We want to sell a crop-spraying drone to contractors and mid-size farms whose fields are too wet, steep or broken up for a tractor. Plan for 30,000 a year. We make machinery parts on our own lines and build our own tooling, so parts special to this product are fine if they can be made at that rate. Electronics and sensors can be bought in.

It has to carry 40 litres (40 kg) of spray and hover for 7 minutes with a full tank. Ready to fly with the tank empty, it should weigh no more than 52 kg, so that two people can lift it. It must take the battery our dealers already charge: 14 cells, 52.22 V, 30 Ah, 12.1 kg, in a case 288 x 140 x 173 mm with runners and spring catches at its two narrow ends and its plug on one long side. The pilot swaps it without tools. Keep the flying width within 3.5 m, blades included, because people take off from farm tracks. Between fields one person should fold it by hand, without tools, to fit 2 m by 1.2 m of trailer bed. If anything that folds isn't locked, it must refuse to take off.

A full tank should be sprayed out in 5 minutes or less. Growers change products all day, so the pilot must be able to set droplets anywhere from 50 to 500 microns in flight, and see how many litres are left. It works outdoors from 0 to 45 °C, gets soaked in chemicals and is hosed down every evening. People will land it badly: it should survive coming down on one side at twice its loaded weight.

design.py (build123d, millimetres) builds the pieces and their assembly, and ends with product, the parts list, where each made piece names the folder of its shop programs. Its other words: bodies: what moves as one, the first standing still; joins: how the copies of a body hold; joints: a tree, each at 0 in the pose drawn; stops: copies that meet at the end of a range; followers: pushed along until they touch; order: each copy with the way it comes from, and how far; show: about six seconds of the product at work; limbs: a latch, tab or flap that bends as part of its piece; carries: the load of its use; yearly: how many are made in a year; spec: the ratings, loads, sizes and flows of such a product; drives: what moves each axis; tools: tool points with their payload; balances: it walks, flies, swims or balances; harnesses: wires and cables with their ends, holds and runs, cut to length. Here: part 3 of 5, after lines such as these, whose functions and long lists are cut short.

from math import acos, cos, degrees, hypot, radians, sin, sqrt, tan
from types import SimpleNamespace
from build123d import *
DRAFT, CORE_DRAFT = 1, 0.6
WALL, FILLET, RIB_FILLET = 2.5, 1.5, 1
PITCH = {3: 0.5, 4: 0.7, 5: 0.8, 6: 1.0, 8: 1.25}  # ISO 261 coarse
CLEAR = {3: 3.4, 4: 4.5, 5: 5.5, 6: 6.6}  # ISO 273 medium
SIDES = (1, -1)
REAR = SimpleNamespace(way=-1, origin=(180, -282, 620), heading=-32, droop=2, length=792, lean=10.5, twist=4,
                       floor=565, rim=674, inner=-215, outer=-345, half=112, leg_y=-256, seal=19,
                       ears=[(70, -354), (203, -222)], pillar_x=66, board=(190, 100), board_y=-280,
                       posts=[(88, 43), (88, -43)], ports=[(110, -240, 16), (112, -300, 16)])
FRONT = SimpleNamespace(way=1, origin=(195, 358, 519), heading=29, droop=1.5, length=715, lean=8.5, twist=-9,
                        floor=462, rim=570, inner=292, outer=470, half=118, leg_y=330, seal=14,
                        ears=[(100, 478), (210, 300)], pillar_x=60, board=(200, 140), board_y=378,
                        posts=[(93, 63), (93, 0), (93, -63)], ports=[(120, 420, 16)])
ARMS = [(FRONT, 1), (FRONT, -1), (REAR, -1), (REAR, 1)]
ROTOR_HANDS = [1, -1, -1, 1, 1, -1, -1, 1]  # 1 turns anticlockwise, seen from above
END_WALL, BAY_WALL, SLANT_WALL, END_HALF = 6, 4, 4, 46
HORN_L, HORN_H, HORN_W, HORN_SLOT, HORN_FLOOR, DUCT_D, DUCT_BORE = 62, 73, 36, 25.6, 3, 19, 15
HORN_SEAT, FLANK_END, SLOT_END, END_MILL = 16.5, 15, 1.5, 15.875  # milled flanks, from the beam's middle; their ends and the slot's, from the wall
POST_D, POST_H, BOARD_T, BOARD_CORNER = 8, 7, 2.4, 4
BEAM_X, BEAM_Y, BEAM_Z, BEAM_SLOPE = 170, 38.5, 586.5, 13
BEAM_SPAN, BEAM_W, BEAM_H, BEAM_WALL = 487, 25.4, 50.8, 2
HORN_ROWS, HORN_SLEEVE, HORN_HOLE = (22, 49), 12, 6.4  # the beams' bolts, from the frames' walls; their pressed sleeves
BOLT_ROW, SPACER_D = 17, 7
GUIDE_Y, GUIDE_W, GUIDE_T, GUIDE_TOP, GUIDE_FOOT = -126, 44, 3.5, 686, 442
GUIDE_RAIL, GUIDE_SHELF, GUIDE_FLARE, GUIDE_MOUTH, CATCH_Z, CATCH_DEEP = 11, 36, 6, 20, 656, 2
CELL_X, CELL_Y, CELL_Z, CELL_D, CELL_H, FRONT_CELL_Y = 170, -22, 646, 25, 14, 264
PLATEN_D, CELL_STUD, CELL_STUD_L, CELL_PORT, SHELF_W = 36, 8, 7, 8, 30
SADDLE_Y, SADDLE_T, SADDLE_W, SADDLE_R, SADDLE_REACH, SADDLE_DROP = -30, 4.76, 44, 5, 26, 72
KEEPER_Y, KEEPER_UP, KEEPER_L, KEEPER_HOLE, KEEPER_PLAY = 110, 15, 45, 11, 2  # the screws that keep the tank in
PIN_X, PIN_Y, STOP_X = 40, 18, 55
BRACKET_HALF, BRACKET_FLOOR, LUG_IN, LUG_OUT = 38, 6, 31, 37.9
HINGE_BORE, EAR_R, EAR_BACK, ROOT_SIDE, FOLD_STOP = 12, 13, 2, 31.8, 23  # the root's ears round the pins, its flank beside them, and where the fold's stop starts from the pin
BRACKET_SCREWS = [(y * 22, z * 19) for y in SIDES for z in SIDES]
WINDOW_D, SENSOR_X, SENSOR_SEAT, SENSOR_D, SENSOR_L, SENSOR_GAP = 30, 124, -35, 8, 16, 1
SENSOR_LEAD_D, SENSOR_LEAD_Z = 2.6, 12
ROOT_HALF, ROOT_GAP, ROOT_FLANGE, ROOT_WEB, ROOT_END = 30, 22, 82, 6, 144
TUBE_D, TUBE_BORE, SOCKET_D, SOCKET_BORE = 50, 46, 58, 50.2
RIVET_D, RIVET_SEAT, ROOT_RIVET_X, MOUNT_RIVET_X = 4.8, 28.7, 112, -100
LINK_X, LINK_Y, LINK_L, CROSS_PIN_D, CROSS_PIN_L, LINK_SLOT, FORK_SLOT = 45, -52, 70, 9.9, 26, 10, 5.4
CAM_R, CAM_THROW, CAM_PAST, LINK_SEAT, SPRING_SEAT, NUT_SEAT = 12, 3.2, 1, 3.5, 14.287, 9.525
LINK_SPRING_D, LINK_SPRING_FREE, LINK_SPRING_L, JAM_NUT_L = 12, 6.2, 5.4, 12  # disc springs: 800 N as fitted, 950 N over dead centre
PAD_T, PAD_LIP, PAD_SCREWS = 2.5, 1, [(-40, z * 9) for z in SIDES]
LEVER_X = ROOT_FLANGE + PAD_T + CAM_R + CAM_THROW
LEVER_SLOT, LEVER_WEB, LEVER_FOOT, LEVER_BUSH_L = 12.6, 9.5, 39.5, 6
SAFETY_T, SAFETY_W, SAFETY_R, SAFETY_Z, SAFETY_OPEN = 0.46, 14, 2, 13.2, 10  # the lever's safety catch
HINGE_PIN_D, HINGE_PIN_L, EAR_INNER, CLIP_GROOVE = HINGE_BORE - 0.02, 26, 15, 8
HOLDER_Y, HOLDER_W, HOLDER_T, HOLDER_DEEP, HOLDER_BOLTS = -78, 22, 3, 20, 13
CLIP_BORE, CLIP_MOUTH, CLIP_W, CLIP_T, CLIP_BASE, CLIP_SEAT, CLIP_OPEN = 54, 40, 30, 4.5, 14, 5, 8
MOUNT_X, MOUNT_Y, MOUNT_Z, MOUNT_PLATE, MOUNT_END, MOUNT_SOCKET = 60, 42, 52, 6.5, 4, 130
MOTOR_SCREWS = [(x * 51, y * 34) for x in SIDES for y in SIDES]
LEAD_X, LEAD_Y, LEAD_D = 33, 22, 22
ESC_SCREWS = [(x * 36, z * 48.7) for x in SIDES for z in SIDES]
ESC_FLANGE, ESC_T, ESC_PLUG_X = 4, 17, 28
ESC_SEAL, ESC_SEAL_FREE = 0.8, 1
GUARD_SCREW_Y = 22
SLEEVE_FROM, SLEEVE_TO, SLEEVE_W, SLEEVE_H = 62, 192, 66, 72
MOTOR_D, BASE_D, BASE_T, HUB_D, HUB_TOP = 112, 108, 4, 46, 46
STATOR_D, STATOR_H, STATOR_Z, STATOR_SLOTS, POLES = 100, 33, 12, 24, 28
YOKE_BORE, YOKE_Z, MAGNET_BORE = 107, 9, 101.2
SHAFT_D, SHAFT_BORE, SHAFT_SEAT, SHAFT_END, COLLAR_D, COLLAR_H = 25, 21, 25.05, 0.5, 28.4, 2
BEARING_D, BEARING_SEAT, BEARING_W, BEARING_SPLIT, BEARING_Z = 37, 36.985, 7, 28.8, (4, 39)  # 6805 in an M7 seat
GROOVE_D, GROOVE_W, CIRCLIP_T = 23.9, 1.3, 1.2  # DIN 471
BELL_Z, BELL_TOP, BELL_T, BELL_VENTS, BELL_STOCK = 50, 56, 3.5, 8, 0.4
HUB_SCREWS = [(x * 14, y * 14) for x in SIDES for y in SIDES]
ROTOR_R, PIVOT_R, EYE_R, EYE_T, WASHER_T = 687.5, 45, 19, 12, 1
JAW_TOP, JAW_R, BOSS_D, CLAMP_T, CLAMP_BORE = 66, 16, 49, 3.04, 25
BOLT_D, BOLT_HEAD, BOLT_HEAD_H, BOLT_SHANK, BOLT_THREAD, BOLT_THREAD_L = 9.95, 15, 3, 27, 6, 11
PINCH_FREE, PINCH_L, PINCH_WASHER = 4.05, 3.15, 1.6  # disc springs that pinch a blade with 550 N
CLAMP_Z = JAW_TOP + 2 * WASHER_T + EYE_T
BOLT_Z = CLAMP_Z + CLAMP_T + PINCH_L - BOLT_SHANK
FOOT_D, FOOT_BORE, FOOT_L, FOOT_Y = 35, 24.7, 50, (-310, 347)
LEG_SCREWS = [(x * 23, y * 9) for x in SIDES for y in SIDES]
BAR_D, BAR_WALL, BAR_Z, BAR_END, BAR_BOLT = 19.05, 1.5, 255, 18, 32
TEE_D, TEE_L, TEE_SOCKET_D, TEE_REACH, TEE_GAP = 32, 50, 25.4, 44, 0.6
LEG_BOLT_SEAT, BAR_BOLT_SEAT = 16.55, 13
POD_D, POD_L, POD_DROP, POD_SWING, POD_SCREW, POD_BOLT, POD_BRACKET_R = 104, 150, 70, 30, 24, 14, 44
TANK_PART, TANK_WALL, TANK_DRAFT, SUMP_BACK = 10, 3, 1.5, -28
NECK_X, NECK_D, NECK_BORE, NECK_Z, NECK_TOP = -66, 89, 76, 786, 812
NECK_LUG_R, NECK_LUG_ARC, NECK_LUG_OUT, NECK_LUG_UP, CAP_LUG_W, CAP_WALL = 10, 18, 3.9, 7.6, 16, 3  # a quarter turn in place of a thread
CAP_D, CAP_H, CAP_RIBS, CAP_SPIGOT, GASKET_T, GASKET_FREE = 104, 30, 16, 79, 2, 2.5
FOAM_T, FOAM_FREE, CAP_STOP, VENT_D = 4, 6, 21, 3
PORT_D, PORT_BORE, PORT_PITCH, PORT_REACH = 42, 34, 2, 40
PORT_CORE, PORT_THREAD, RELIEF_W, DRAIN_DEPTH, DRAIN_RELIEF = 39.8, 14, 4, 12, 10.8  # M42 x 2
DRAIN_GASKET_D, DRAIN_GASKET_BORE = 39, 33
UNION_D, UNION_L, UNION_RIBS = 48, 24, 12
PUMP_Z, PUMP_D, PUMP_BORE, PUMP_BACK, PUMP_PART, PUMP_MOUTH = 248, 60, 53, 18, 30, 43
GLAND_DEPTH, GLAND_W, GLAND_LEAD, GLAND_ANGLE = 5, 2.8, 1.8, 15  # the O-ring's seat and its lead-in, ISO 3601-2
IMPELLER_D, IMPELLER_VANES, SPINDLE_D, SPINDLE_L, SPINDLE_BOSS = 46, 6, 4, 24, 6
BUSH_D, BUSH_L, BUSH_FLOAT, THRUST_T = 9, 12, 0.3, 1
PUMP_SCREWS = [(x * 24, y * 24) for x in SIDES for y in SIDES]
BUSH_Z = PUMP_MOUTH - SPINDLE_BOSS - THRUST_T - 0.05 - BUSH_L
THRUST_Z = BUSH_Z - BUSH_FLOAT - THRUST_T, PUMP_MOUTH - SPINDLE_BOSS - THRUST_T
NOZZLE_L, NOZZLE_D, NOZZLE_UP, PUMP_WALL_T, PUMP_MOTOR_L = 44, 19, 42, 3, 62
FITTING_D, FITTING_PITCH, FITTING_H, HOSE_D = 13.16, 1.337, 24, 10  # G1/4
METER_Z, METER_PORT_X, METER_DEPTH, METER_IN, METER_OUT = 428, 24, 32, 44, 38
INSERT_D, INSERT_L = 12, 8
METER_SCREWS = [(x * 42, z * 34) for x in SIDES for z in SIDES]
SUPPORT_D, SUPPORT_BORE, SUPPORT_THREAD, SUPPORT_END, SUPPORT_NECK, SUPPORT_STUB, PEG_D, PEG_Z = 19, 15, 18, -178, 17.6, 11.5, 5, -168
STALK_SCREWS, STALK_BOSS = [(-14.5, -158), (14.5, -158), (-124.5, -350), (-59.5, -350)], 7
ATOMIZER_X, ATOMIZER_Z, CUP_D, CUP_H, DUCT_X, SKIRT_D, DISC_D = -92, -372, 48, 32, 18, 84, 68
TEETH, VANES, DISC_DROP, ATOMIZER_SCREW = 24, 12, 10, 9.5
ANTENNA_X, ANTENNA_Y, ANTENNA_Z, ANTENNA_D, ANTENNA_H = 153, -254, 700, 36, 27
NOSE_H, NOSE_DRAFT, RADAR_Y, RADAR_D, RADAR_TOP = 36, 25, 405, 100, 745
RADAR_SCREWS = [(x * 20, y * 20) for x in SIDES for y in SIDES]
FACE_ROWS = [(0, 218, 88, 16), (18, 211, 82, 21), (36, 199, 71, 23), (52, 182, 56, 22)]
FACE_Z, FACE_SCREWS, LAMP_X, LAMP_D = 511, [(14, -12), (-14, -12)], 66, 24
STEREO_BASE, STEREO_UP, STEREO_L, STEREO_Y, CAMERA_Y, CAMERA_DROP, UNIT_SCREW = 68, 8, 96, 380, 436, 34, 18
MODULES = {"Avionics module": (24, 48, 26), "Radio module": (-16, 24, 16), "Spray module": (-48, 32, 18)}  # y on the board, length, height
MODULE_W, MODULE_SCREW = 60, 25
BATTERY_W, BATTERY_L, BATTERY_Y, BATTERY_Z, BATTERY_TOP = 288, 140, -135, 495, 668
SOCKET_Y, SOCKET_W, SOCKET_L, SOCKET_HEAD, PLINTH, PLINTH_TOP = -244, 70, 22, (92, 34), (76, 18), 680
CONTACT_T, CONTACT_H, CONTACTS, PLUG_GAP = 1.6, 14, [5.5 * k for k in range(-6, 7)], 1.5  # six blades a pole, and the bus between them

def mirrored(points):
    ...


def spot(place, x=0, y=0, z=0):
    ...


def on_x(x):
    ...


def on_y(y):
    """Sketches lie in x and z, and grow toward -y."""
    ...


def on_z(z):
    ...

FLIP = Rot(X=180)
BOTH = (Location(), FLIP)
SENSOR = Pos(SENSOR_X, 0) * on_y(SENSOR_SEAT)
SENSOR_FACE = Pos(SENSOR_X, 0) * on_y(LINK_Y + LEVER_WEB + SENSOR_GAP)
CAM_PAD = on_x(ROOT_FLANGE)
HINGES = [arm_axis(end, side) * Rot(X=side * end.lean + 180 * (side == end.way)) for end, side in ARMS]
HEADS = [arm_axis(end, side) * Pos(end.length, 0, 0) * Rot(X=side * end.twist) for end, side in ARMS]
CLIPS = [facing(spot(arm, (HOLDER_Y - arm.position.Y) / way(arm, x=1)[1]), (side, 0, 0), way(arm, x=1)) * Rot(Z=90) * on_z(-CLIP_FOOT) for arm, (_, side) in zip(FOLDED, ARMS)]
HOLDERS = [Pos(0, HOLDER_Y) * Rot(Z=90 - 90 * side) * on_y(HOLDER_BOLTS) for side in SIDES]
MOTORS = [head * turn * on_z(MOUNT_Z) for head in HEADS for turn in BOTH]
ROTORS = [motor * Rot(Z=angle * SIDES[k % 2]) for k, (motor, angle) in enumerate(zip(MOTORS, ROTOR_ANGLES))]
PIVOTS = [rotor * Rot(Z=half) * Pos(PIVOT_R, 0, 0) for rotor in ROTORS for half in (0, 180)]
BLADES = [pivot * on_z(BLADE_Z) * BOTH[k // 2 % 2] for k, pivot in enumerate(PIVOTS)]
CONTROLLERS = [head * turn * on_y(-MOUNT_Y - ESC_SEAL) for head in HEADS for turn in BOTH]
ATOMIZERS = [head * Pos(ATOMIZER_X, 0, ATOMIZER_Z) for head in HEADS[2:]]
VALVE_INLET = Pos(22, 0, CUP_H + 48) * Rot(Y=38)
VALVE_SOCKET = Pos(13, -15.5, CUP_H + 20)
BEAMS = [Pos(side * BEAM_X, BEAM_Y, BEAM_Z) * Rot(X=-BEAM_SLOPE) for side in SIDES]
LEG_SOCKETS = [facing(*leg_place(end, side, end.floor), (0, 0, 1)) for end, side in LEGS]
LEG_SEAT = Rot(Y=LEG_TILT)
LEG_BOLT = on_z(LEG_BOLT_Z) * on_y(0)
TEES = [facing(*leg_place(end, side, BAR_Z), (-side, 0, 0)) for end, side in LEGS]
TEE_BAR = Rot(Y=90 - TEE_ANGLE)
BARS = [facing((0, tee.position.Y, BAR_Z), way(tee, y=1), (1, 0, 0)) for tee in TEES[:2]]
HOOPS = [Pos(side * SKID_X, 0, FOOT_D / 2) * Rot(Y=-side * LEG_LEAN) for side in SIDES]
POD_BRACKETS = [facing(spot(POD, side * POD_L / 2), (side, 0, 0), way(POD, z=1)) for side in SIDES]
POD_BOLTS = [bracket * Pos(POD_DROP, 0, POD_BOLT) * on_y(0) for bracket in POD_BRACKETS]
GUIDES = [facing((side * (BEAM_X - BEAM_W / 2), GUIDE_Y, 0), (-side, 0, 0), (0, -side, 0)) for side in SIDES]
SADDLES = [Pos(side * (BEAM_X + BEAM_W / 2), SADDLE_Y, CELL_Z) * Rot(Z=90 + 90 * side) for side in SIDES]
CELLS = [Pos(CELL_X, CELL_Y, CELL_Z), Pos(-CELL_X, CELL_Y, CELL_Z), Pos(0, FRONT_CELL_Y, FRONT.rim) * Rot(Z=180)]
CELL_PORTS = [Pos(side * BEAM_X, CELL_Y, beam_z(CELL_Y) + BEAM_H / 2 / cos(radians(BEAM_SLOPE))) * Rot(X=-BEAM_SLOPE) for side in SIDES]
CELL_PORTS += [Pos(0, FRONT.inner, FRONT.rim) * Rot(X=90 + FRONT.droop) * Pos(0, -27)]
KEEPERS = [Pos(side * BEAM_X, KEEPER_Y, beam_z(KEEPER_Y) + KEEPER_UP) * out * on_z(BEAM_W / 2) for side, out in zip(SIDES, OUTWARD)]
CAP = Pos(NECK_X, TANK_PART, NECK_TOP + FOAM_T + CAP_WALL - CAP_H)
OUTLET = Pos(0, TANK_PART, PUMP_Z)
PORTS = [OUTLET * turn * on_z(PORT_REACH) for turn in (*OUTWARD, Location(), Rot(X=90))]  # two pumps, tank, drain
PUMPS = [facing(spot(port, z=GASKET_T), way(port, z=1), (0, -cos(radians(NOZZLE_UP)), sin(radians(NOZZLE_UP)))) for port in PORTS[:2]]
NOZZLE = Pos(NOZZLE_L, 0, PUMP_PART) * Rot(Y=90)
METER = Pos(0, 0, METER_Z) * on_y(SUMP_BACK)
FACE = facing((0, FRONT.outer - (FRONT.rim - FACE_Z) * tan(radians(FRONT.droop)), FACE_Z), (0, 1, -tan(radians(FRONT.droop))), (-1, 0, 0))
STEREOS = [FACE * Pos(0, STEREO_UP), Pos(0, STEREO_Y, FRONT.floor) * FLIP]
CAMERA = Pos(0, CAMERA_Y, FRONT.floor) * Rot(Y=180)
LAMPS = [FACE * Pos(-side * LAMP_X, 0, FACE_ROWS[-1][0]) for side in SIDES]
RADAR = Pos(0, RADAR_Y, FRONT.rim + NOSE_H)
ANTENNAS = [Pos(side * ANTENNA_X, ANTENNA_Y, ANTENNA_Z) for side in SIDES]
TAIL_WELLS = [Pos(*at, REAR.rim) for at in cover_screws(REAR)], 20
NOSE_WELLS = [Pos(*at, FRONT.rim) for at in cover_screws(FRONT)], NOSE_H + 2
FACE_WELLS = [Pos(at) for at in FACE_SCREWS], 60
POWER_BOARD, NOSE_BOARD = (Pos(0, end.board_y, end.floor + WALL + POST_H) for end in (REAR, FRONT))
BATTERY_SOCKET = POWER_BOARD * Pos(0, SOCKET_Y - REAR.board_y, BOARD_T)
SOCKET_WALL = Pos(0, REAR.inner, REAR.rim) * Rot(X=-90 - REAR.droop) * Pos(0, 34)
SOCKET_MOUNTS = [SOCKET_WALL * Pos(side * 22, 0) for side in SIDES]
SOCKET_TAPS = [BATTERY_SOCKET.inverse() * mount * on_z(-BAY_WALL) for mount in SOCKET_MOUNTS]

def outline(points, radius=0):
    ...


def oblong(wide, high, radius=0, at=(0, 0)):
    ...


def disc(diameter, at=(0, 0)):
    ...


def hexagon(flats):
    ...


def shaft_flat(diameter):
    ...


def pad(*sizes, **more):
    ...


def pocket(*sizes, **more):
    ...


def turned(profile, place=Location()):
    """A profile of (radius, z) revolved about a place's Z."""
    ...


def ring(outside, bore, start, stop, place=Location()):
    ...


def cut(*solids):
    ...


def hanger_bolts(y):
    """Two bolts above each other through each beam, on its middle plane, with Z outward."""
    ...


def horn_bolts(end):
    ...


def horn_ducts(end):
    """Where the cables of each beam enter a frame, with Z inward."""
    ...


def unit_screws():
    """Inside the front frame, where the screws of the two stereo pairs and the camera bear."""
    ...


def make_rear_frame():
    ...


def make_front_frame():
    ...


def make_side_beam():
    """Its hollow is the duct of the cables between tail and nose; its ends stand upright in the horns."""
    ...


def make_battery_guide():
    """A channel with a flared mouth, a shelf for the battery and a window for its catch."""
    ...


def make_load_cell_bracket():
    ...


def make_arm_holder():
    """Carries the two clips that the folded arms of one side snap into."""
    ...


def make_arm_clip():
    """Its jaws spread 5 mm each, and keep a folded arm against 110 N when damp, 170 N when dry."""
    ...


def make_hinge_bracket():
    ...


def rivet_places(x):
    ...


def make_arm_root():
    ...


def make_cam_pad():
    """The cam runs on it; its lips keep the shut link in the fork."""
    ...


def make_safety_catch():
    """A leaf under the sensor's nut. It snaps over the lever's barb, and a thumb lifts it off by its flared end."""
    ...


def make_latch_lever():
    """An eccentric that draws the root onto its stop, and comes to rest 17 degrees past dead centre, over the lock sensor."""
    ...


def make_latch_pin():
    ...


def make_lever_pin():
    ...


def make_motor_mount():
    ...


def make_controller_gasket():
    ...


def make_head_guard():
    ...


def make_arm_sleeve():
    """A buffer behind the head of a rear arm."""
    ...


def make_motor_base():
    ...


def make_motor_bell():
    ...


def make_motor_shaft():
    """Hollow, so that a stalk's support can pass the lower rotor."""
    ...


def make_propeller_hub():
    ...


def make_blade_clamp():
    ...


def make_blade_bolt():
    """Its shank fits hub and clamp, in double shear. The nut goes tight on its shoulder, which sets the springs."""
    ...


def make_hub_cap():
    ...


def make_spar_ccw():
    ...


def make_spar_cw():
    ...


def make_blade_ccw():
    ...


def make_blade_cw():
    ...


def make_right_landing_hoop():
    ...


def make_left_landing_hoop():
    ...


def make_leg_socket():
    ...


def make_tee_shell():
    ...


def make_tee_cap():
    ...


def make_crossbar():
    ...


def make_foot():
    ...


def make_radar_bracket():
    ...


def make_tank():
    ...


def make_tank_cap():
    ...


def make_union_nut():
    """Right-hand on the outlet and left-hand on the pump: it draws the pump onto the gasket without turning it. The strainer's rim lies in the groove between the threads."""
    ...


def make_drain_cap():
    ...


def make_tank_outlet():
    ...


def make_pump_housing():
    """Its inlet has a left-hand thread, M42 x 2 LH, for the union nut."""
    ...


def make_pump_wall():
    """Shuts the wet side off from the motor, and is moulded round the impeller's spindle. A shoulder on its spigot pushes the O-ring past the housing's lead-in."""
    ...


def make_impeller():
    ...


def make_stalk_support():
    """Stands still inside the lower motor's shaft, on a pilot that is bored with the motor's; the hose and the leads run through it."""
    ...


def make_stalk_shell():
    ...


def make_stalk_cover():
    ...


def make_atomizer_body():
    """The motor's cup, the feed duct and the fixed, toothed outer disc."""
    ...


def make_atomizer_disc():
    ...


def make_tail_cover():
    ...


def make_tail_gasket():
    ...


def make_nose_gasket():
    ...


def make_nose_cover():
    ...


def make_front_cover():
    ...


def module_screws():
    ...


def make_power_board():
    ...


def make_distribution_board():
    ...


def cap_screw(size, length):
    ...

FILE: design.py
def button_screw(size, length):
    with BuildPart() as screw:
        add(turned([(0, -length), (size / 2, -length), (size / 2, 0), (0.95 * size, 0), (0.95 * size, 0.08 * size), (0.86 * size, 0.22 * size), (0.4 * size, 0.55 * size), (0, 0.55 * size)]))
        pocket(hexagon(0.6 * size), on_z(0.55 * size), -0.33 * size)
    return screw.part


def hex_bolt(size, length, flats=13, high=5.3):
    with BuildPart() as bolt:
        pad(hexagon(flats), on_z(0), high)
        pad(disc(size), on_z(0), -length)
    return bolt.part


def lock_nut(size):
    flats, steel, high = {3: (5.5, 2.4, 4), 4: (7, 3.2, 5), 5: (8, 4.7, 6.2), 6: (10, 5.2, 7)}[size]
    with BuildPart() as nut:
        pad(hexagon(flats), on_z(0), steel)
        pad(disc(0.92 * flats), on_z(0), high)
        pocket(disc(size), on_z(0), high)
    return nut.part


def washer(outside, bore, thick):
    with BuildPart() as part:
        add(ring(outside, bore, 0, thick))
    return part.part


def make_stalk_screw():
    with BuildPart() as screw:
        add(turned([(0, -13), (0.3, -13), (1.45, -10.7), (1.45, 0), (2.75, 0), (2.75, 1.4), (1.8, 2.4), (0, 2.4)]))
        for angle in (0, 90):
            pocket(oblong(3, 0.7), Rot(Z=angle) * on_z(2.4), -1.3)
    return screw.part


def make_tube_rivet():
    r, grip = RIVET_D / 2, RIVET_SEAT - TUBE_BORE / 2 + 0.15
    with BuildPart() as rivet:
        add(turned([(0, -grip - 4), (r, -grip - 4), (r + 0.9, -grip - 1.8), (r + 0.8, -grip - 0.3), (r, -grip), (r, 0), (4.75, 0), (3.6, 1), (1.3, 1.4), (1.3, -1), (0, -1)]))
    return rivet.part


FLANGED_BUSH_BORE = HINGE_BORE  # shaft diameter
FLANGED_BUSH_OD = 14  # housing bore
FLANGED_BUSH_L = 7  # length in all, flange included
FLANGED_BUSH_FLANGE = 20  # flange diameter
FLANGED_BUSH_T = 1  # flange thickness
FLANGED_BUSH_CH = 0.8  # length of the lead-in outside


def make_flanged_bush_bush():
    with BuildPart() as bush:
        with Locations((0, 0, FLANGED_BUSH_T - FLANGED_BUSH_L)):
            Cylinder(FLANGED_BUSH_OD / 2, FLANGED_BUSH_L, align=(Align.CENTER, Align.CENTER, Align.MIN))
        chamfer(bush.edges().filter_by(GeomType.CIRCLE).sort_by(Axis.Z)[0], FLANGED_BUSH_CH, FLANGED_BUSH_CH * tan(radians(30)), reference=bush.faces().filter_by(GeomType.CYLINDER)[0])
        Cylinder(FLANGED_BUSH_FLANGE / 2, FLANGED_BUSH_T, align=(Align.CENTER, Align.CENTER, Align.MIN))
        Cylinder(FLANGED_BUSH_BORE / 2, 3 * FLANGED_BUSH_L, mode=Mode.SUBTRACT)
        rims = bush.edges().filter_by(GeomType.CIRCLE)
        chamfer(rims.group_by(Axis.Z)[-1].sort_by(SortBy.RADIUS)[0], 0.3 * FLANGED_BUSH_T)
        fillet(rims.group_by(Axis.Z)[-1].sort_by(SortBy.RADIUS)[-1], 0.2 * FLANGED_BUSH_T)
    return bush.part


def make_hinge_pin():
    r, groove = HINGE_PIN_D / 2, EAR_INNER - LUG_OUT - 0.4
    with BuildPart() as clevis_pin:
        add(turned([(0, -HINGE_PIN_L), (r - 0.6, -HINGE_PIN_L), (r, 0.6 - HINGE_PIN_L), (r, 0), (9, 0), (9, 2), (8, 3), (0, 3)]))
        cut(ring(HINGE_PIN_D + 1, CLIP_GROOVE, groove - 1.05, groove))
    return clevis_pin.part


def make_pin_clip():
    with BuildPart() as clip:
        add(ring(16, CLIP_GROOVE, 0, 1))
        pocket(outline([(-3.25, 0), (3.25, 0), (3.25, -3), (5.5, -8), (-5.5, -8), (-3.25, -3)]), on_z(0), 1)
    return clip.part


def make_vent_valve():
    with BuildPart() as valve:
        add(turned([(0, -2), (3, -2), (10, -0.6), (10, 0), (1.5, 0), (1.5, CAP_WALL), (2.2, CAP_WALL), (1, CAP_WALL + 1.5), (0, CAP_WALL + 1.5)]))
    return valve.part


def make_circlip():
    with BuildPart() as clip:
        pad(disc(30.6, (-1, 0)), on_z(0), CIRCLIP_T)
        for y in SIDES:
            pad(disc(4.4, (13.7, y * 3.4)), on_z(0), CIRCLIP_T)
            pocket(disc(2, (13.7, y * 3.4)), on_z(0), CIRCLIP_T)
        pocket(disc(GROOVE_D), on_z(0), CIRCLIP_T)
        pocket(oblong(10, 2, 0, (14, 0)), on_z(0), CIRCLIP_T)
    return clip.part


def arm_tube(number):
    hinge, head = HINGES[number], HEADS[number]
    with BuildPart() as tube:
        add(ring(TUBE_D, TUBE_BORE, ROOT_FLANGE, ARMS[number][0].length - MOUNT_X, on_x(0)))
        for place in rivet_places(ROOT_RIVET_X) + [hinge.inverse() * head * place for place in rivet_places(MOUNT_RIVET_X)]:
            pocket(disc(RIVET_D + 0.1), place, -8)
        pocket(disc(SENSOR_D), SENSOR, -16)  # for the lock sensor's lead
    return tube.part


def grommet(hole_d, bore, panel):
    r, lip = hole_d / 2, min(1.5, (hole_d - bore) / 4)
    with BuildPart() as part:
        add(turned([(bore / 2, -2), (r + 2, -2), (r + 2, 0), (r, 0), (r, panel), (r + lip, panel), (r, panel + 2), (bore / 2, panel + 2)]))
    return part.part


def arm_grommet(end):
    with BuildPart() as part:
        add(grommet(WINDOW_D, end.seal, END_WALL + BRACKET_FLOOR))
        pocket(disc(SENSOR_LEAD_D, (0, SENSOR_LEAD_Z)), on_z(-2), END_WALL + BRACKET_FLOOR + 4)
    return part.part


def make_tie_mount():
    with BuildPart() as mount:
        pad(oblong(19, 19, 2), on_z(0), 1.5)
        pad(oblong(9, 7), on_z(0), 4.5)
        pocket(oblong(5, 1.6, 0, (0, 2.3)), on_y(5), 10)
    return mount.part


def make_stator():
    with BuildSketch() as lamination:
        Circle(STATOR_D / 2)
        Circle(HUB_D / 2, mode=Mode.SUBTRACT)
        with PolarLocations(STATOR_D / 2 - 7, STATOR_SLOTS, 180 / STATOR_SLOTS):
            Rectangle(16, 1.6, mode=Mode.SUBTRACT)
    with BuildSketch() as coils:
        with PolarLocations(STATOR_D / 2 - 9, STATOR_SLOTS):
            Rectangle(12, 7)
    with BuildPart() as stator:
        pad(lamination.sketch, on_z(STATOR_Z), STATOR_H)
        pad(coils.sketch, on_z(STATOR_Z - 4), STATOR_H + 8)
        pad(disc(LEAD_D - 2.2, (-LEAD_X, -LEAD_Y)), on_z(0.5), STATOR_Z)  # potted outlet of the leads
    return stator.part


def make_magnet_ring():
    with BuildSketch() as magnets:
        with PolarLocations(MAGNET_BORE / 2 + 1.6, POLES):
            Rectangle(3.2, 9.5)
    with BuildPart() as rotor:
        add(ring(MOTOR_D, YOKE_BORE + 0.1, YOKE_Z, BELL_Z))
        pad(magnets.sketch, on_z(STATOR_Z), STATOR_H)
    return rotor.part


def make_speed_controller():
    with BuildPart() as controller:
        pad(oblong(2 * MOUNT_X, 2 * MOUNT_Z, 4), on_z(0), ESC_FLANGE)
        pad(oblong(2 * MOUNT_X - 4, 88, 16), on_z(ESC_FLANGE), ESC_T - ESC_FLANGE, 25)
        with BuildSketch(Plane.XY.offset(ESC_T)):
            with GridLocations(8, 0, 10, 1):
                Rectangle(5, 90)
        extrude(amount=-7, mode=Mode.SUBTRACT)
        pad(oblong(24, 72, 3, (ESC_PLUG_X + 12, 0)), on_z(0), -14)
        for at in ESC_SCREWS:
            pocket(disc(CLEAR[3], at), on_z(0), ESC_FLANGE)
    return controller.part


def make_lock_sensor():
    with BuildPart() as sensor:
        pad(disc(SENSOR_D), on_z(0), -SENSOR_L)
    return sensor.part


def make_battery():
    front, back = BATTERY_Y + BATTERY_L / 2, BATTERY_Y - BATTERY_L / 2
    guide = BEAM_X - BEAM_W / 2 - GUIDE_T
    catch, plug, toe = guide + CATCH_DEEP, PLINTH_TOP + PLUG_GAP, BATTERY_Z + FILLET + 0.5
    with BuildPart() as battery:
        pad(oblong(BATTERY_W, BATTERY_L, 14, (0, BATTERY_Y)), on_z(BATTERY_Z), BATTERY_TOP - BATTERY_Z, edge=8)
        for side in SIDES:
            pad(oblong(12, GUIDE_W - 9, 2, (side * BATTERY_W / 2, GUIDE_Y)), on_z(toe), BATTERY_TOP - toe - 8)
            for y in SIDES:
                pad(oblong(8, 7, 1, (side * (guide - 4.4), GUIDE_Y + y * 14)), on_z(toe), BATTERY_TOP - toe - 8)  # runners
            pad(outline([(side * (guide - 5), CATCH_Z - 6), (side * catch, CATCH_Z), (side * catch, CATCH_Z + 4), (side * (guide - 5), CATCH_Z + 4)]), on_y(GUIDE_Y + 9), 18)
        pad(outline([(SOCKET_Y - 14, plug), (back, plug), (back, BATTERY_TOP - 12), (back + 45, BATTERY_TOP - 12), (back + 20, plug + 17), (SOCKET_Y - 14, plug + 17)], 2),
            on_x(-PLINTH[0] / 2 - 4), PLINTH[0] + 8)
        for x in CONTACTS:
            pocket(oblong(CONTACT_T, 16, 0, (x, SOCKET_Y)), on_z(plug), CONTACT_H + 1)  # its sprung jaws float 1 mm each way
            pocket(oblong(CONTACT_T + 3, 19, 0, (x, SOCKET_Y)), on_z(plug), 3, 30)
        pocket(oblong(130, 64, 12, (0, GUIDE_Y)), on_z(BATTERY_TOP), -26)
        pad(oblong(20, 12, 5, (GUIDE_Y, BATTERY_TOP + 3)), on_x(-80), 160)  # handle
        for x in range(-5, 6):
            for y, depth in ((front, 4), (back, -4)):
                pocket(oblong(9, 110, 0, (x * 22, BATTERY_Z + 75)), on_y(y), depth)  # cooling channels
    return battery.part

def make_battery_socket():
    """Its blades stand on a plinth outside the cover, and its head lies under the cover's gasket."""
    head, plinth = (z - BATTERY_SOCKET.position.Z for z in (REAR.rim, PLINTH_TOP))
    with BuildPart() as socket:
        pad(oblong(SOCKET_W, SOCKET_L, 4), on_z(0), head)
        pad(oblong(*SOCKET_HEAD, 4), on_z(head), -5)
        pad(oblong(*PLINTH, 3), on_z(head), plinth - head)
        for x in CONTACTS:
            pad(oblong(CONTACT_T, 12, 0, (x, 0)), on_z(plinth), CONTACT_H - 2)
            pad(oblong(CONTACT_T, 12, 0, (x, 0)), on_z(plinth + CONTACT_H - 2), 2, 15)
        pad(oblong(SOCKET_W - 10, 18, 3), BATTERY_SOCKET.inverse() * SOCKET_WALL * on_z(-BAY_WALL), -14)
        for mount in SOCKET_TAPS:
            pocket(disc(4), mount, -10)
    return socket.part


def module(name):
    _, long, high = MODULES[name]
    with BuildPart() as part:
        pad(oblong(MODULE_W, long, 4), on_z(0), high)
        for x in range(-4, 5):
            pocket(oblong(3.5, long, 0, (x * 6, 0)), on_z(high), -5)
        for x in SIDES:
            pocket(disc(3, (x * MODULE_SCREW, 0)), on_z(0), 8)
    return part.part


def make_front_radar():
    high, r = RADAR_TOP - RADAR.position.Z, RADAR_D / 2
    with BuildPart() as radar:
        add(turned([(0, 0), (r - 8, 0), (r - 10, 22), (r + 1, 34), (r + 1, 42), (0, 42)]))
        pad(disc(RADAR_D), on_z(42), high - 42, 1.5, edge=9)
        pocket(disc(RADAR_D - 12), on_z(42), high - 48)
        pocket(disc(12.1), on_z(42), -16)
        pocket(disc(3, (0, 10)), on_z(0), 42)  # breather
        for at in RADAR_SCREWS:
            pocket(disc(4, at), on_z(0), 10)
    return radar.part


def radar_array(long):
    with BuildPart() as array:
        pad(disc(12), on_z(-16), 22)
        pad(oblong(76, 10, 2), on_z(4), long)
    return array.part


def make_rear_radar():
    with BuildPart() as radar:
        pad(disc(POD_D), on_z(0), -POD_L)
        fillet(radar.edges().filter_by(GeomType.CIRCLE), 9)
        pocket(disc(POD_D - 10), on_z(8 - POD_L), POD_L - 40)
        pocket(disc(12.1), on_z(-32), 16)
        pocket(disc(3), on_z(-POD_L), 8)  # breather
        for y in SIDES:
            pocket(disc(4, (0, y * POD_SCREW)), on_z(0), -7.5)
            pocket(disc(4, (0, y * POD_SCREW)), on_z(-POD_L), 7.5)
    return radar.part


def make_antenna():
    with BuildPart() as antenna:
        pad(disc(ANTENNA_D), on_z(0), ANTENNA_H, 2, edge=4)
        pad(disc(12), on_z(0), -9)
    return antenna.part


def panel_nut(size, flats, high=4):
    with BuildPart() as nut:
        pad(hexagon(flats), on_z(0), high)
        pocket(disc(size), on_z(0), high)
    return nut.part


def make_stereo_camera():
    deep = FACE_ROWS[-1][0] - WALL - 2
    with BuildPart() as camera:
        pad(oblong(STEREO_L, 22, 8), on_z(0), deep, edge=3)
        for x in SIDES:
            add(turned([(0, deep), (8, deep), (8, deep + 6), (6, deep + 6), (5, deep + 4), (0, deep + 5)], Pos(x * STEREO_BASE / 2, 0)))
            pocket(disc(3, (x * UNIT_SCREW, 0)), on_z(0), 8)
    return camera.part


def make_lamp():
    r = LAMP_D / 2
    with BuildPart() as lamp:
        add(turned([(0, -16), (r - 1, -16), (r - 1, -7), (r + 0.6, -WALL), (r, -WALL), (r, 0), (r + 2.5, 0), (r + 2, 2), (r - 2, 2), (0, 3.5)]))
    return lamp.part


def make_camera_gimbal():
    with BuildPart() as gimbal:
        pad(oblong(62, 30, 6), on_z(0), 9)
        for x in SIDES:
            pad(oblong(24, CAMERA_DROP + 12, 11, (0, CAMERA_DROP / 2 + 6)), on_x(x * 20), x * 10)
            pocket(disc(3, (x * UNIT_SCREW, 0)), on_z(0), 8)
        pocket(disc(8.1, (0, CAMERA_DROP)), on_x(-26), 52)
    return gimbal.part


def make_camera():
    with BuildPart() as camera:
        for x in SIDES:
            pad(disc(38), on_x(0), x * 19.5, edge=4)
        pad(disc(8), on_x(-25.9), 51.8)
        add(turned([(0, 0), (10, 0), (10, 22), (8, 22), (7, 20), (0, 21)], Rot(X=-90)))
    return camera.part


def make_load_cell():
    """Its lead leaves through the stud. The platen's rim locates the tank, and comes down on the base under an overload."""
    stud = CELL_STUD / 2
    with BuildPart() as cell:
        add(turned([(0, -CELL_STUD_L), (stud, -CELL_STUD_L), (stud, 0), (CELL_D / 2, 0), (CELL_D / 2, 4.5), (5, 4.5), (5, 8), (0, 8)]))
        pad(disc(PLATEN_D), on_z(CELL_H) * Rot(X=-DRAFT) * on_z(-9), 9, edge=4.5)  # it swivels to the draft of the tank's seat
    return cell.part


def make_rivet_nut():
    r = KEEPER_HOLE / 2
    with BuildPart() as nut:
        add(turned([(4, -16.5), (r, -16.5), (r, -BEAM_WALL - 2), (r + 1.5, -BEAM_WALL - 1), (r + 1.5, -BEAM_WALL), (r, -BEAM_WALL), (r, 0), (8, 0), (8, 1.5), (4.5, 1.5), (4.5, -8.5), (4, -8.5)]))
    return nut.part


def make_duct_grommet():
    r = DUCT_D / 2
    with BuildPart() as bush:
        add(turned([(DUCT_BORE / 2, -2), (r + 1.5, -2), (r + 1.5, 0), (r + 0.1, 0), (r + 0.1, 6), (r - 0.5, 7), (DUCT_BORE / 2, 7)]))
    return bush.part


def make_flow_meter():
    middle = METER_DEPTH / 2
    with BuildPart() as meter:
        pad(oblong(100, 56, 8), on_z(0), METER_DEPTH, edge=4)
        for x in (-28, 0, 28):
            pocket(oblong(23, 40, 4, (x, 0)), on_z(METER_DEPTH), -1)
        for x, y in METER_SCREWS:
            pad(oblong(11, 20, 4, (x, y * 0.87)), on_z(0), 3)
            with BuildSketch():
                SlotCenterPoint((x, y), (1.02 * x, 1.02 * y), 5)  # the slots take up the tank's shrinkage
            extrude(amount=3, mode=Mode.SUBTRACT)
        for x in (METER_PORT_X, -METER_PORT_X):
            pad(disc(16, (x, middle)), on_y(METER_OUT + 9), METER_OUT + 9 + METER_IN)
            pad(hexagon(20), on_y(-30) * Pos(x, middle), 12)
            pad(disc(15, (x, METER_OUT)), on_z(middle), 24)
            pocket(disc(7, (x, middle)), on_y(METER_OUT + 4), METER_OUT + 4 + METER_IN)
            pocket(disc(6.8, (x, METER_OUT)), on_z(middle), 24)
    return meter.part


def make_tank_insert():
    with BuildPart() as insert:
        pad(disc(INSERT_D), on_z(0), -INSERT_L, edge=2.5)
        pocket(disc(4), on_z(0), 0.4 - INSERT_L)
    return insert.part


def make_strainer():
    with BuildPart() as strainer:
        add(turned([(PORT_D / 2 - 0.5, 0), (PORT_D / 2 - 0.5, GASKET_FREE), (15.5, GASKET_FREE), (13, 30), (0, 30), (0, 29), (12, 29), (14.5, 0)]))
        for k in range(4):
            pocket(oblong(5, 20, 0, (0, 16)), Rot(Z=45 * k) * on_x(-20), 40)
    return strainer.part


def make_hose_fitting():
    with BuildPart() as fitting:
        pad(hexagon(17), on_z(0), 5.5)
        add(turned([(0, -7), (FITTING_D / 2, -7), (FITTING_D / 2, 0), (8.4, 0), (8.4, 21), (7, 21), (7, FITTING_H), (0, FITTING_H)]))
        pocket(disc(7.5), on_z(-7), FITTING_H + 7)
    return fitting.part


def make_impeller_magnet():
    with BuildPart() as magnet:
        add(ring(38, 20, 0, 6))
        pocket(oblong(23, 4), on_z(0), 2)  # drive notches
    return magnet.part


def make_pump_seal():
    with BuildPart() as seal:
        Torus(25.65, 1)
    return seal.part


def make_pump_motor():
    with BuildPart() as motor:
        pad(oblong(PUMP_D, PUMP_D, 7), on_z(0), 12)
        pad(disc(PUMP_D - 3), on_z(0), PUMP_MOTOR_L, edge=7)
        cut(*(ring(PUMP_D, PUMP_D - 9, z, z + 3) for z in range(18, 50, 6)))
        pocket(disc(42), on_z(0), 40)
        pocket(disc(6.1), on_z(0), 50)
        for at in PUMP_SCREWS:
            pocket(disc(4, at), on_z(0), 11)
    return motor.part


def make_pump_rotor():
    with BuildPart() as rotor:
        add(turned([(0, 0.5), (20, 0.5), (20, 8), (8, 8), (8, 12), (20, 12), (20, 38), (3, 38), (3, 50), (0, 50)]))
    return rotor.part


def make_atomizer_motor():
    with BuildPart() as motor:
        pad(disc(26), on_z(WALL), 27, edge=2)
        pocket(disc(4.1), on_z(WALL), 20)
        for y in SIDES:
            pocket(disc(3, (0, y * ATOMIZER_SCREW)), on_z(WALL), 7)
    return motor.part


def make_atomizer_shaft():
    with BuildPart() as shaft:
        pad(disc(4), on_z(8 - DISC_DROP), WALL + 12 + DISC_DROP)
        pad(shaft_flat(4), on_z(0), -DISC_DROP)
        pad(disc(3), on_z(-DISC_DROP), -5)
    return shaft.part


def make_valve():
    with BuildPart() as valve:
        pad(disc(6, (DUCT_X, 0)), on_z(CUP_H), -7)
        pad(disc(10, (DUCT_X, 0)), on_z(CUP_H), 12)
        pad(disc(23, (12, 0)), on_z(CUP_H + 6), 32, edge=3)
        pad(disc(14), VALVE_INLET, -22)
        pad(oblong(8, 11, 3, (0, 1.5)), VALVE_SOCKET, -10)
        pocket(disc(4.6, (DUCT_X, 0)), on_z(CUP_H - 7), 17)
        pocket(disc(16, (12, 0)), on_z(CUP_H + 8), 25)
        pocket(disc(7), VALVE_INLET, -24)
    return valve.part


def bolted(places, seat):
    """Where the head and the nut of through bolts bear."""
    return [place * on_z(seat) for place in places], [place * FLIP * on_z(seat) for place in places]


HORNS = horn_bolts(REAR) + horn_bolts(FRONT)
HORN_BOLTS, HORN_NUTS = bolted([place * FLIP for place in HORNS], HORN_SEAT)
GUIDE_BOLTS = bolted([place * on_z((1 - GUIDE_T) / 2) * FLIP for place in hanger_bolts(GUIDE_Y)], (BEAM_W + GUIDE_T + 1) / 2)
GUIDE_WASHERS = [place * on_z(BEAM_W / 2) for place in hanger_bolts(GUIDE_Y)]
SADDLE_BOLTS = bolted([place * on_z(SADDLE_T / 2) * FLIP for place in hanger_bolts(SADDLE_Y)], (BEAM_W + SADDLE_T) / 2)
SPACERS = [place * on_z(0.02 - BEAM_W / 2) for y in (GUIDE_Y, SADDLE_Y, HOLDER_Y) for place in hanger_bolts(y)]
HOLDER_SCREWS = bolted([place * on_z(HOLDER_T / 2 + 0.06) * FLIP for place in hanger_bolts(HOLDER_Y)], (BEAM_W + HOLDER_T) / 2 + 0.06)
CLIP_SCREWS, CLIP_NUTS = [clip * on_z(CLIP_SEAT) for clip in CLIPS], [clip * FLIP * on_z(HOLDER_T + 0.12) for clip in CLIPS]
SOCKET_BOLTS = bolted([socket * LEG_BOLT for socket in LEG_SOCKETS], LEG_BOLT_SEAT)
TEE_BOLTS = bolted([tee * on_y(0) for tee in TEES], TEE_D / 2 + 0.5)
FRAME_BOLTS, FRAME_NUTS = (sum(group, []) for group in zip(GUIDE_BOLTS, SADDLE_BOLTS, SOCKET_BOLTS, TEE_BOLTS, HOLDER_SCREWS))
BAR_BOLTS, BAR_NUTS = bolted([tee * TEE_BAR * on_z(BAR_BOLT) * on_y(0) for tee in TEES] + POD_BOLTS, BAR_BOLT_SEAT)
BRACKET_BOLTS, BRACKET_NUTS = bolted([hinge * on_x(0) * Pos(at) for hinge in HINGES for at in BRACKET_SCREWS], END_WALL)
LUGS = [hinge * Pos(PIN_X, PIN_Y) * turn for hinge in HINGES for turn in BOTH]
PIN_CLIPS = [lug * Rot(Z=180 * (k % 2)) * on_z(EAR_INNER - 1.22) for k, lug in enumerate(LUGS)]
LEVER_BUSHES = [hinge * Pos(LEVER_X, LINK_Y) * turn * on_z(CROSS_PIN_L / 2 - LEVER_BUSH_L) for hinge in HINGES for turn in BOTH]
CAM_PAD_SCREWS = [hinge * CAM_PAD * Pos(*at, PAD_T) for hinge in HINGES for at in PAD_SCREWS]
BEARINGS = [motor * on_z(z) for motor in MOTORS for z in BEARING_Z]
RIVETS = [place * rivet for pair in zip(HEADS, HINGES) for place, x in zip(pair, (MOUNT_RIVET_X, ROOT_RIVET_X)) for rivet in rivet_places(x)]
BASE_SCREWS = [motor * Pos(x, y, BASE_T) for motor in MOTORS for x, y in MOTOR_SCREWS]
PROPELLER_SCREWS = [rotor * Pos(x, y, CLAMP_Z + CLAMP_T) for rotor in ROTORS for x, y in HUB_SCREWS]
CONTROLLER_SCREWS = [controller * Pos(x, y, ESC_FLANGE) for controller in CONTROLLERS for x, y in ESC_SCREWS]
GUARD_SCREWS = [head * on_x(MOUNT_X + WALL) * Pos(y * GUARD_SCREW_Y, 0) for head in HEADS for y in SIDES]
SOCKET_SCREWS = [socket * LEG_SEAT * Pos(x, y, WALL) for socket in LEG_SOCKETS for x, y in LEG_SCREWS]
COVER_SCREWS = [place * on_z(WALL) for place in (*TAIL_WELLS[0], *NOSE_WELLS[0], *(FACE * well for well in FACE_WELLS[0]))]
BOARD_SCREWS = [board * Pos(x, y, BOARD_T) for board, end in ((POWER_BOARD, REAR), (NOSE_BOARD, FRONT)) for x, y in mirrored(end.posts)]
DOME_SCREWS = [RADAR * Pos(x, y, -WALL) * FLIP for x, y in RADAR_SCREWS] + [bracket * Pos(0, y * POD_SCREW, GUIDE_T) for bracket in POD_BRACKETS for y in SIDES]
HOSE_GROMMETS, CABLE_GROMMETS, LEAD_GROMMETS = ([Pos(side * x, y, end.floor) for side in SIDES] for end in (REAR, FRONT) for x, y, _ in end.ports)
LEAD_GROMMETS += [FACE * Pos(-side * LAMP_X, 0) * FLIP for side in SIDES]
GROMMETS = {"Hose grommet": (HOSE_D, HOSE_GROMMETS), "Cable grommet": (9, CABLE_GROMMETS), "Lead grommet": (4, LEAD_GROMMETS)}  # bore, places
TIE_MOUNTS = [guide * Pos(0, GUIDE_FOOT + 14) * FLIP for guide in GUIDES]
DUCT_GROMMETS = [duct * on_z(SLOT_END + BAY_WALL + 1.2) * FLIP for end in (REAR, FRONT) for duct in horn_ducts(end)]
SEALS = [hinge * on_x(-END_WALL) for hinge in HINGES]
HEAD_SEALS = [head * on_x(MOUNT_END - MOUNT_X) * FLIP for head in HEADS]
BLADE_HANDS = [hand for hand in ROTOR_HANDS for _ in SIDES]
CCW_BLADES, CW_BLADES = ([place for place, hand in zip(BLADES, BLADE_HANDS) if hand == side] for side in SIDES)
CAPPED = [0, 1, 2, 3, 4, 6]  # the rotors that no stalk passes
IMPELLERS = [pump * on_z(PUMP_MOUTH - 9) for pump in PUMPS]
PUMP_MOTORS = [pump * on_z(PUMP_MOUTH + PUMP_WALL_T) for pump in PUMPS]

if __name__ == "__main__":
    def copies(piece, places, within=Location()):
        return [place * within * piece for place in places]

    m3, m4 = cap_screw(3, 8), cap_screw(4, 10)
    assembly = Compound(children=[
        Location() * make_rear_frame(),  # Rear frame-1
        Location() * make_front_frame(),  # Front frame-1
        *copies(make_side_beam(), BEAMS),  # Side beam
        *copies(washer(HORN_SLEEVE + 0.04, HORN_HOLE, BEAM_W - 0.04), HORNS, on_z(0.02 - BEAM_W / 2)),  # Beam sleeve
        *copies(button_screw(6, 45), HORN_BOLTS),  # Beam bolt
        *copies(lock_nut(6), HORN_NUTS),  # Beam nut
        *copies(make_duct_grommet(), DUCT_GROMMETS),  # Duct grommet
        *copies(grommet(CELL_PORT, 4.5, BEAM_WALL), CELL_PORTS[:2], FLIP),  # Beam grommet
        CELL_PORTS[2] * FLIP * grommet(CELL_PORT, 3.4, BAY_WALL),  # Cell grommet-1
        *copies(make_rivet_nut(), KEEPERS),  # Rivet nut
        *copies(hex_bolt(8, KEEPER_L), KEEPERS, on_z(1.5)),  # Tank keeper screw
        *copies(washer(SPACER_D, 5.3, BEAM_W - 0.04), SPACERS),  # Spacer sleeve
        *copies(make_battery_guide(), GUIDES),  # Battery guide
        *copies(washer(10, 5.3, 1), GUIDE_WASHERS),  # Guide washer
        *copies(make_tie_mount(), TIE_MOUNTS),  # Tie mount
        *copies(make_load_cell_bracket(), SADDLES),  # Load cell bracket
        *copies(make_arm_holder(), HOLDERS),  # Arm holder
        *copies(make_arm_clip(), CLIPS),  # Arm clip
        *copies(button_screw(5, 16), CLIP_SCREWS),  # Clip screw
        *copies(lock_nut(5), CLIP_NUTS),  # Clip nut
        *copies(make_load_cell(), CELLS),  # Load cell
        *copies(button_screw(5, 40), FRAME_BOLTS),  # Frame bolt
        *copies(lock_nut(5), FRAME_NUTS),  # Frame nut
        HOOPS[0] * make_right_landing_hoop(),  # Right landing hoop-1
        HOOPS[1] * make_left_landing_hoop(),  # Left landing hoop-1
        *copies(make_leg_socket(), LEG_SOCKETS),  # Leg socket
        *copies(m4, SOCKET_SCREWS),  # Leg screw, thread lock
        *copies(make_tee_shell(), TEES),  # Tee shell
        *copies(make_tee_cap(), TEES),  # Tee cap
        *copies(make_crossbar(), BARS),  # Crossbar
        *copies(cap_screw(4, 35), BAR_BOLTS),  # Crossbar bolt
        *copies(lock_nut(4), BAR_NUTS),  # Crossbar nut
        *copies(make_foot(), [hoop * on_y(y) for hoop in HOOPS for y in FOOT_Y]),  # Foot
        *copies(make_hinge_bracket(), HINGES),  # Hinge bracket
        *copies(cap_screw(6, 20), BRACKET_BOLTS),  # Bracket screw
        *copies(lock_nut(6), BRACKET_NUTS),  # Bracket nut
        *copies(make_flanged_bush_bush(), LUGS, on_z(LUG_IN) * FLIP),  # Hinge bush
        *copies(make_hinge_pin(), LUGS, on_z(LUG_OUT + 0.2)),  # Hinge pin
        *copies(make_pin_clip(), PIN_CLIPS),  # Hinge pin clip
        *copies(make_lock_sensor(), HINGES, SENSOR_FACE),  # Arm lock sensor
        *copies(make_safety_catch(), HINGES),  # Safety catch
        *copies(panel_nut(SENSOR_D, 13), HINGES, SENSOR * on_z(SAFETY_T)),  # Sensor nut
        *copies(make_cam_pad(), HINGES, CAM_PAD),  # Cam pad
        *copies(button_screw(3, 8), CAM_PAD_SCREWS),  # Cam pad screw
        *copies(make_latch_pin(), HINGES, Pos(LINK_X, LINK_Y)),  # Latch pin
        *copies(make_lever_pin(), HINGES, Pos(LEVER_X, LINK_Y)),  # Lever pin
        *copies(cap_screw(5, LINK_L), HINGES, Pos(0, LINK_Y) * on_x(LEVER_X + LINK_SEAT + LINK_SPRING_L)),  # Latch link
        *copies(washer(LINK_SPRING_D, 5.2, LINK_SPRING_L), HINGES, Pos(0, LINK_Y) * on_x(LEVER_X + LINK_SEAT)),  # Link spring
        *copies(panel_nut(5, 8, JAM_NUT_L), HINGES, Pos(0, LINK_Y) * on_x(LINK_X + LINK_SEAT)),  # Link jam nut
        *copies(washer(12, 10, LEVER_BUSH_L), LEVER_BUSHES),  # Lever bush
        *copies(make_latch_lever(), HINGES, Pos(LEVER_X, LINK_Y)),  # Latch lever
        *copies(make_arm_root(), HINGES),  # Arm root
        HINGES[0] * arm_tube(0),  # Front right arm tube-1
        HINGES[1] * arm_tube(1),  # Front left arm tube-1
        HINGES[2] * arm_tube(2),  # Rear left arm tube-1
        HINGES[3] * arm_tube(3),  # Rear right arm tube-1
        *copies(make_tube_rivet(), RIVETS),  # Tube rivet
        *copies(arm_grommet(FRONT), SEALS[:2]),  # Front arm grommet
        *copies(arm_grommet(REAR), SEALS[2:]),  # Rear arm grommet
        *copies(grommet(WINDOW_D, FRONT.seal, MOUNT_END), HEAD_SEALS[:2]),  # Front head grommet
        *copies(grommet(WINDOW_D, REAR.seal, MOUNT_END), HEAD_SEALS[2:]),  # Rear head grommet
        *copies(make_arm_sleeve(), HEADS[2:], on_x(-SLEEVE_FROM) * FLIP),  # Arm sleeve
        *copies(make_motor_mount(), HEADS),  # Motor mount
        *copies(make_head_guard(), HEADS, on_x(0)),  # Head guard
        *copies(m4, GUARD_SCREWS),  # Guard screw
        *copies(make_controller_gasket(), CONTROLLERS, on_z(-ESC_SEAL)),  # Controller gasket
        *copies(make_speed_controller(), CONTROLLERS),  # Speed controller
        *copies(cap_screw(3, 10), CONTROLLER_SCREWS),  # Controller screw
        *copies(make_motor_base(), MOTORS),  # Motor base
        *copies(cap_screw(5, 12), BASE_SCREWS),  # Motor screw, thread lock
        *copies(make_stator(), MOTORS),  # Motor stator
        *copies(washer(BEARING_D, BEARING_SPLIT + 0.4, BEARING_W), BEARINGS),  # Bearing outer ring
        *copies(washer(BEARING_SPLIT, SHAFT_D, BEARING_W), BEARINGS),  # Bearing inner ring
        *copies(make_motor_shaft(), ROTORS),  # Motor shaft
        *copies(make_circlip(), ROTORS, on_z(BEARING_Z[0] - GROOVE_W + 0.05)),  # Circlip
        *copies(make_motor_bell(), ROTORS),  # Motor bell
        *copies(make_magnet_ring(), ROTORS),  # Motor rotor
        *copies(make_propeller_hub(), ROTORS),  # Propeller hub
        *copies(make_blade_clamp(), ROTORS, on_z(CLAMP_Z)),  # Blade clamp
        *copies(cap_screw(4, 35), PROPELLER_SCREWS),  # Hub screw
        *copies(make_hub_cap(), [ROTORS[k] for k in CAPPED], on_z(CLAMP_Z)),  # Hub cap
        *copies(make_blade_bolt(), PIVOTS, on_z(BOLT_Z) * FLIP),  # Blade bolt
        *copies(washer(20, 10.2, PINCH_L), PIVOTS, on_z(CLAMP_Z + CLAMP_T)),  # Blade spring
        *copies(washer(18, 6.4, PINCH_WASHER), PIVOTS, on_z(BOLT_Z + BOLT_SHANK)),  # Blade washer
        *copies(lock_nut(BOLT_THREAD), PIVOTS, on_z(BOLT_Z + BOLT_SHANK + PINCH_WASHER)),  # Blade nut
        *copies(washer(28, 10.2, WASHER_T), [pivot * on_z(z) for pivot in PIVOTS for z in (JAW_TOP, CLAMP_Z - WASHER_T)]),  # Friction washer
        *copies(make_spar_ccw(), CCW_BLADES),  # Blade spar CCW
        *copies(make_spar_cw(), CW_BLADES),  # Blade spar CW
        *copies(make_blade_ccw(), CCW_BLADES),  # Propeller blade CCW
        *copies(make_blade_cw(), CW_BLADES),  # Propeller blade CW
        *copies(make_stalk_support(), HEADS[2:], on_z(-MOUNT_Z)),  # Stalk support
        *copies(panel_nut(SUPPORT_THREAD, 24), HEADS[2:], on_z(MOUNT_PLATE - MOUNT_Z)),  # Support nut
        *copies(make_stalk_shell(), HEADS[2:]),  # Stalk shell
        *copies(make_stalk_cover(), HEADS[2:]),  # Stalk cover
        *copies(make_stalk_screw(), [head * on_y(-STALK_BOSS) * Pos(at) for head in HEADS[2:] for at in STALK_SCREWS]),  # Stalk screw
        *copies(make_atomizer_body(), ATOMIZERS),  # Atomizer body
        *copies(make_atomizer_motor(), ATOMIZERS),  # Atomizer motor
        *copies(make_atomizer_shaft(), ATOMIZERS),  # Atomizer motor shaft
        *copies(m3, [atomizer * Pos(0, y * ATOMIZER_SCREW) * FLIP for atomizer in ATOMIZERS for y in SIDES]),  # Atomizer screw
        *copies(make_atomizer_disc(), ATOMIZERS, on_z(-DISC_DROP)),  # Atomizer disc
        *copies(lock_nut(3), ATOMIZERS, on_z(-DISC_DROP) * FLIP),  # Disc nut
        *copies(make_valve(), ATOMIZERS),  # Solenoid valve
        Location() * make_tank(),  # Tank-1
        CAP * make_tank_cap(),  # Tank cap-1
        Pos(NECK_X, TANK_PART, NECK_TOP + 0.7 * (FOAM_T - FOAM_FREE)) * washer(NECK_D - 0.5, NECK_D - 12, FOAM_FREE),  # Cap gasket-1
        CAP * on_z(CAP_H - CAP_WALL) * make_vent_valve(),  # Vent valve-1
        OUTLET * make_tank_outlet(),  # Tank outlet-1
        *copies(make_strainer(), PORTS[:2], on_z(GASKET_T) * FLIP),  # Strainer
        PORTS[3] * washer(DRAIN_GASKET_D, DRAIN_GASKET_BORE, GASKET_FREE),  # Drain gasket-1
        *copies(make_union_nut(), PORTS[:2], on_z((GASKET_T - UNION_L) / 2)),  # Union nut
        PORTS[3] * on_z(GASKET_T - DRAIN_DEPTH) * make_drain_cap(),  # Drain cap-1
        *copies(make_pump_housing(), PUMPS),  # Pump housing
        *copies(make_pump_wall(), PUMPS, on_z(PUMP_MOUTH)),  # Pump wall
        *copies(make_pump_seal(), PUMPS, on_z(PUMP_MOUTH - GLAND_DEPTH + GLAND_W / 2)),  # Pump O-ring
        *copies(washer(SPINDLE_D, 0, SPINDLE_L), PUMPS, on_z(PUMP_MOUTH - SPINDLE_L)),  # Impeller spindle
        *copies(washer(BUSH_D, SPINDLE_D + 0.06, BUSH_L), PUMPS, on_z(BUSH_Z)),  # Impeller bush
        *copies(washer(BUSH_D, SPINDLE_D + 0.1, THRUST_T), [pump * on_z(z) for pump in PUMPS for z in THRUST_Z]),  # Thrust washer

        *copies(make_impeller(), IMPELLERS),  # Impeller
        *copies(make_impeller_magnet(), IMPELLERS),  # Impeller magnet
        *copies(make_pump_motor(), PUMP_MOTORS),  # Pump motor
        *copies(make_pump_rotor(), PUMP_MOTORS),  # Pump motor magnet
        *copies(cap_screw(4, 25), [pump * Pos(x, y, PUMP_PART) * FLIP for pump in PUMPS for x, y in PUMP_SCREWS]),  # Pump screw
        *copies(make_hose_fitting(), PUMPS, NOZZLE),  # Hose fitting
        METER * make_flow_meter(),  # Flow meter-1
        *copies(make_tank_insert(), [METER * Pos(at) for at in METER_SCREWS]),  # Tank insert
        *copies(m4, [METER * Pos(x, y, 3) for x, y in METER_SCREWS]),  # Meter screw
        Location() * make_battery(),  # Battery-1
        POWER_BOARD * make_power_board(),  # Power board-1
        BATTERY_SOCKET * make_battery_socket(),  # Battery socket-1
        *copies(cap_screw(4, 12), SOCKET_MOUNTS),  # Socket screw
        NOSE_BOARD * make_distribution_board(),  # Distribution board-1
        *copies(m3, BOARD_SCREWS),  # Board screw
        NOSE_BOARD * Pos(0, MODULES["Avionics module"][0], BOARD_T) * module("Avionics module"),  # Avionics module-1
        NOSE_BOARD * Pos(0, MODULES["Radio module"][0], BOARD_T) * module("Radio module"),  # Radio module-1
        NOSE_BOARD * Pos(0, MODULES["Spray module"][0], BOARD_T) * module("Spray module"),  # Spray module-1
        *copies(m3, [NOSE_BOARD * Pos(at) * FLIP for at in module_screws()]),  # Module screw
        *copies(grommet(16, GROMMETS["Hose grommet"][0], WALL), HOSE_GROMMETS),  # Hose grommet
        *copies(grommet(16, GROMMETS["Cable grommet"][0], WALL), CABLE_GROMMETS),  # Cable grommet
        *copies(grommet(16, GROMMETS["Lead grommet"][0], WALL), LEAD_GROMMETS),  # Lead grommet
        on_z(REAR.rim) * make_tail_gasket(),  # Tail gasket-1
        on_z(FRONT.rim) * make_nose_gasket(),  # Nose gasket-1
        Location() * make_tail_cover(),  # Tail cover-1
        Location() * make_nose_cover(),  # Nose cover-1
        FACE * make_front_cover(),  # Front cover-1
        *copies(m4, COVER_SCREWS),  # Cover screw
        *copies(make_antenna(), ANTENNAS),  # RTK antenna
        *copies(panel_nut(12, 17), ANTENNAS, on_z(-WALL) * FLIP),  # Antenna nut
        RADAR * make_front_radar(),  # Front radar-1
        RADAR * on_z(42) * radar_array(80),  # Front radar array-1
        POD_BRACKETS[0] * make_rear_radar(),  # Rear radar-1
        POD_BRACKETS[0] * on_z(-32) * FLIP * radar_array(100),  # Rear radar array-1
        *copies(make_radar_bracket(), POD_BRACKETS),  # Radar bracket
        *copies(m4, DOME_SCREWS),  # Radar screw
        *copies(make_stereo_camera(), STEREOS),  # Stereo camera
        CAMERA * make_camera_gimbal(),  # Camera gimbal-1
        CAMERA * on_z(CAMERA_DROP) * make_camera(),  # Camera-1
        *copies(m3, unit_screws()),  # Camera screw
        *copies(make_lamp(), LAMPS),  # Lamp
    ])


CAST, NYLON, POLYPROPYLENE, ALLOY = "aluminium A380", "PA6-GF30", "PP-GF30", "aluminium 6061-T6"
COMPOSITE = "mild steel strip with sintered bronze and PTFE lining"
ANODISED, GRAPHITE, BLACK, GREY, PALE = "black anodised", "#2c2e31 paint", "#1e1f21 plastic", "#8494a6 plastic", "#b4c6dc plastic"


def thread(male, d, pitch, start, stop, place=Location(), left=False):
    """Right-hand, unless left."""
    return {"male": male, "d": d, "pitch": pitch, **({"left": True} if left else {}), "from": spot(place, z=start), "to": spot(place, z=stop)}


def made(folder, material, finish, *threads):
    return {"folder": folder, "material": material, "finish": finish, **({"threads": list(threads)} if threads else {})}


def unit(name, grams, finish=BLACK, *threads, material="plastic"):
    return {"bought": name, "grams": grams, "finish": finish, "material": material, **({"threads": list(threads)} if threads else {})}


def taps(size, depth, places):
    return [thread(False, size, PITCH[size], 0, depth, place) for place in places]


PIECES = {
    "Rear frame": made("rear_frame", CAST, GRAPHITE),
    "Front frame": made("front_frame", CAST, GRAPHITE),
    "Side beam": made("side_beam", ALLOY, ANODISED),
    "Battery guide": made("battery_guide", NYLON, BLACK),
    "Load cell bracket": made("load_cell_bracket", "aluminium 5052-H32", ANODISED),
    "Right landing hoop": made("right_landing_hoop", ALLOY, ANODISED),
    "Left landing hoop": made("left_landing_hoop", ALLOY, ANODISED),
    "Leg socket": made("leg_socket", CAST, GRAPHITE),
    "Tee shell": made("tee_shell", NYLON, BLACK),
    "Tee cap": made("tee_cap", NYLON, BLACK),
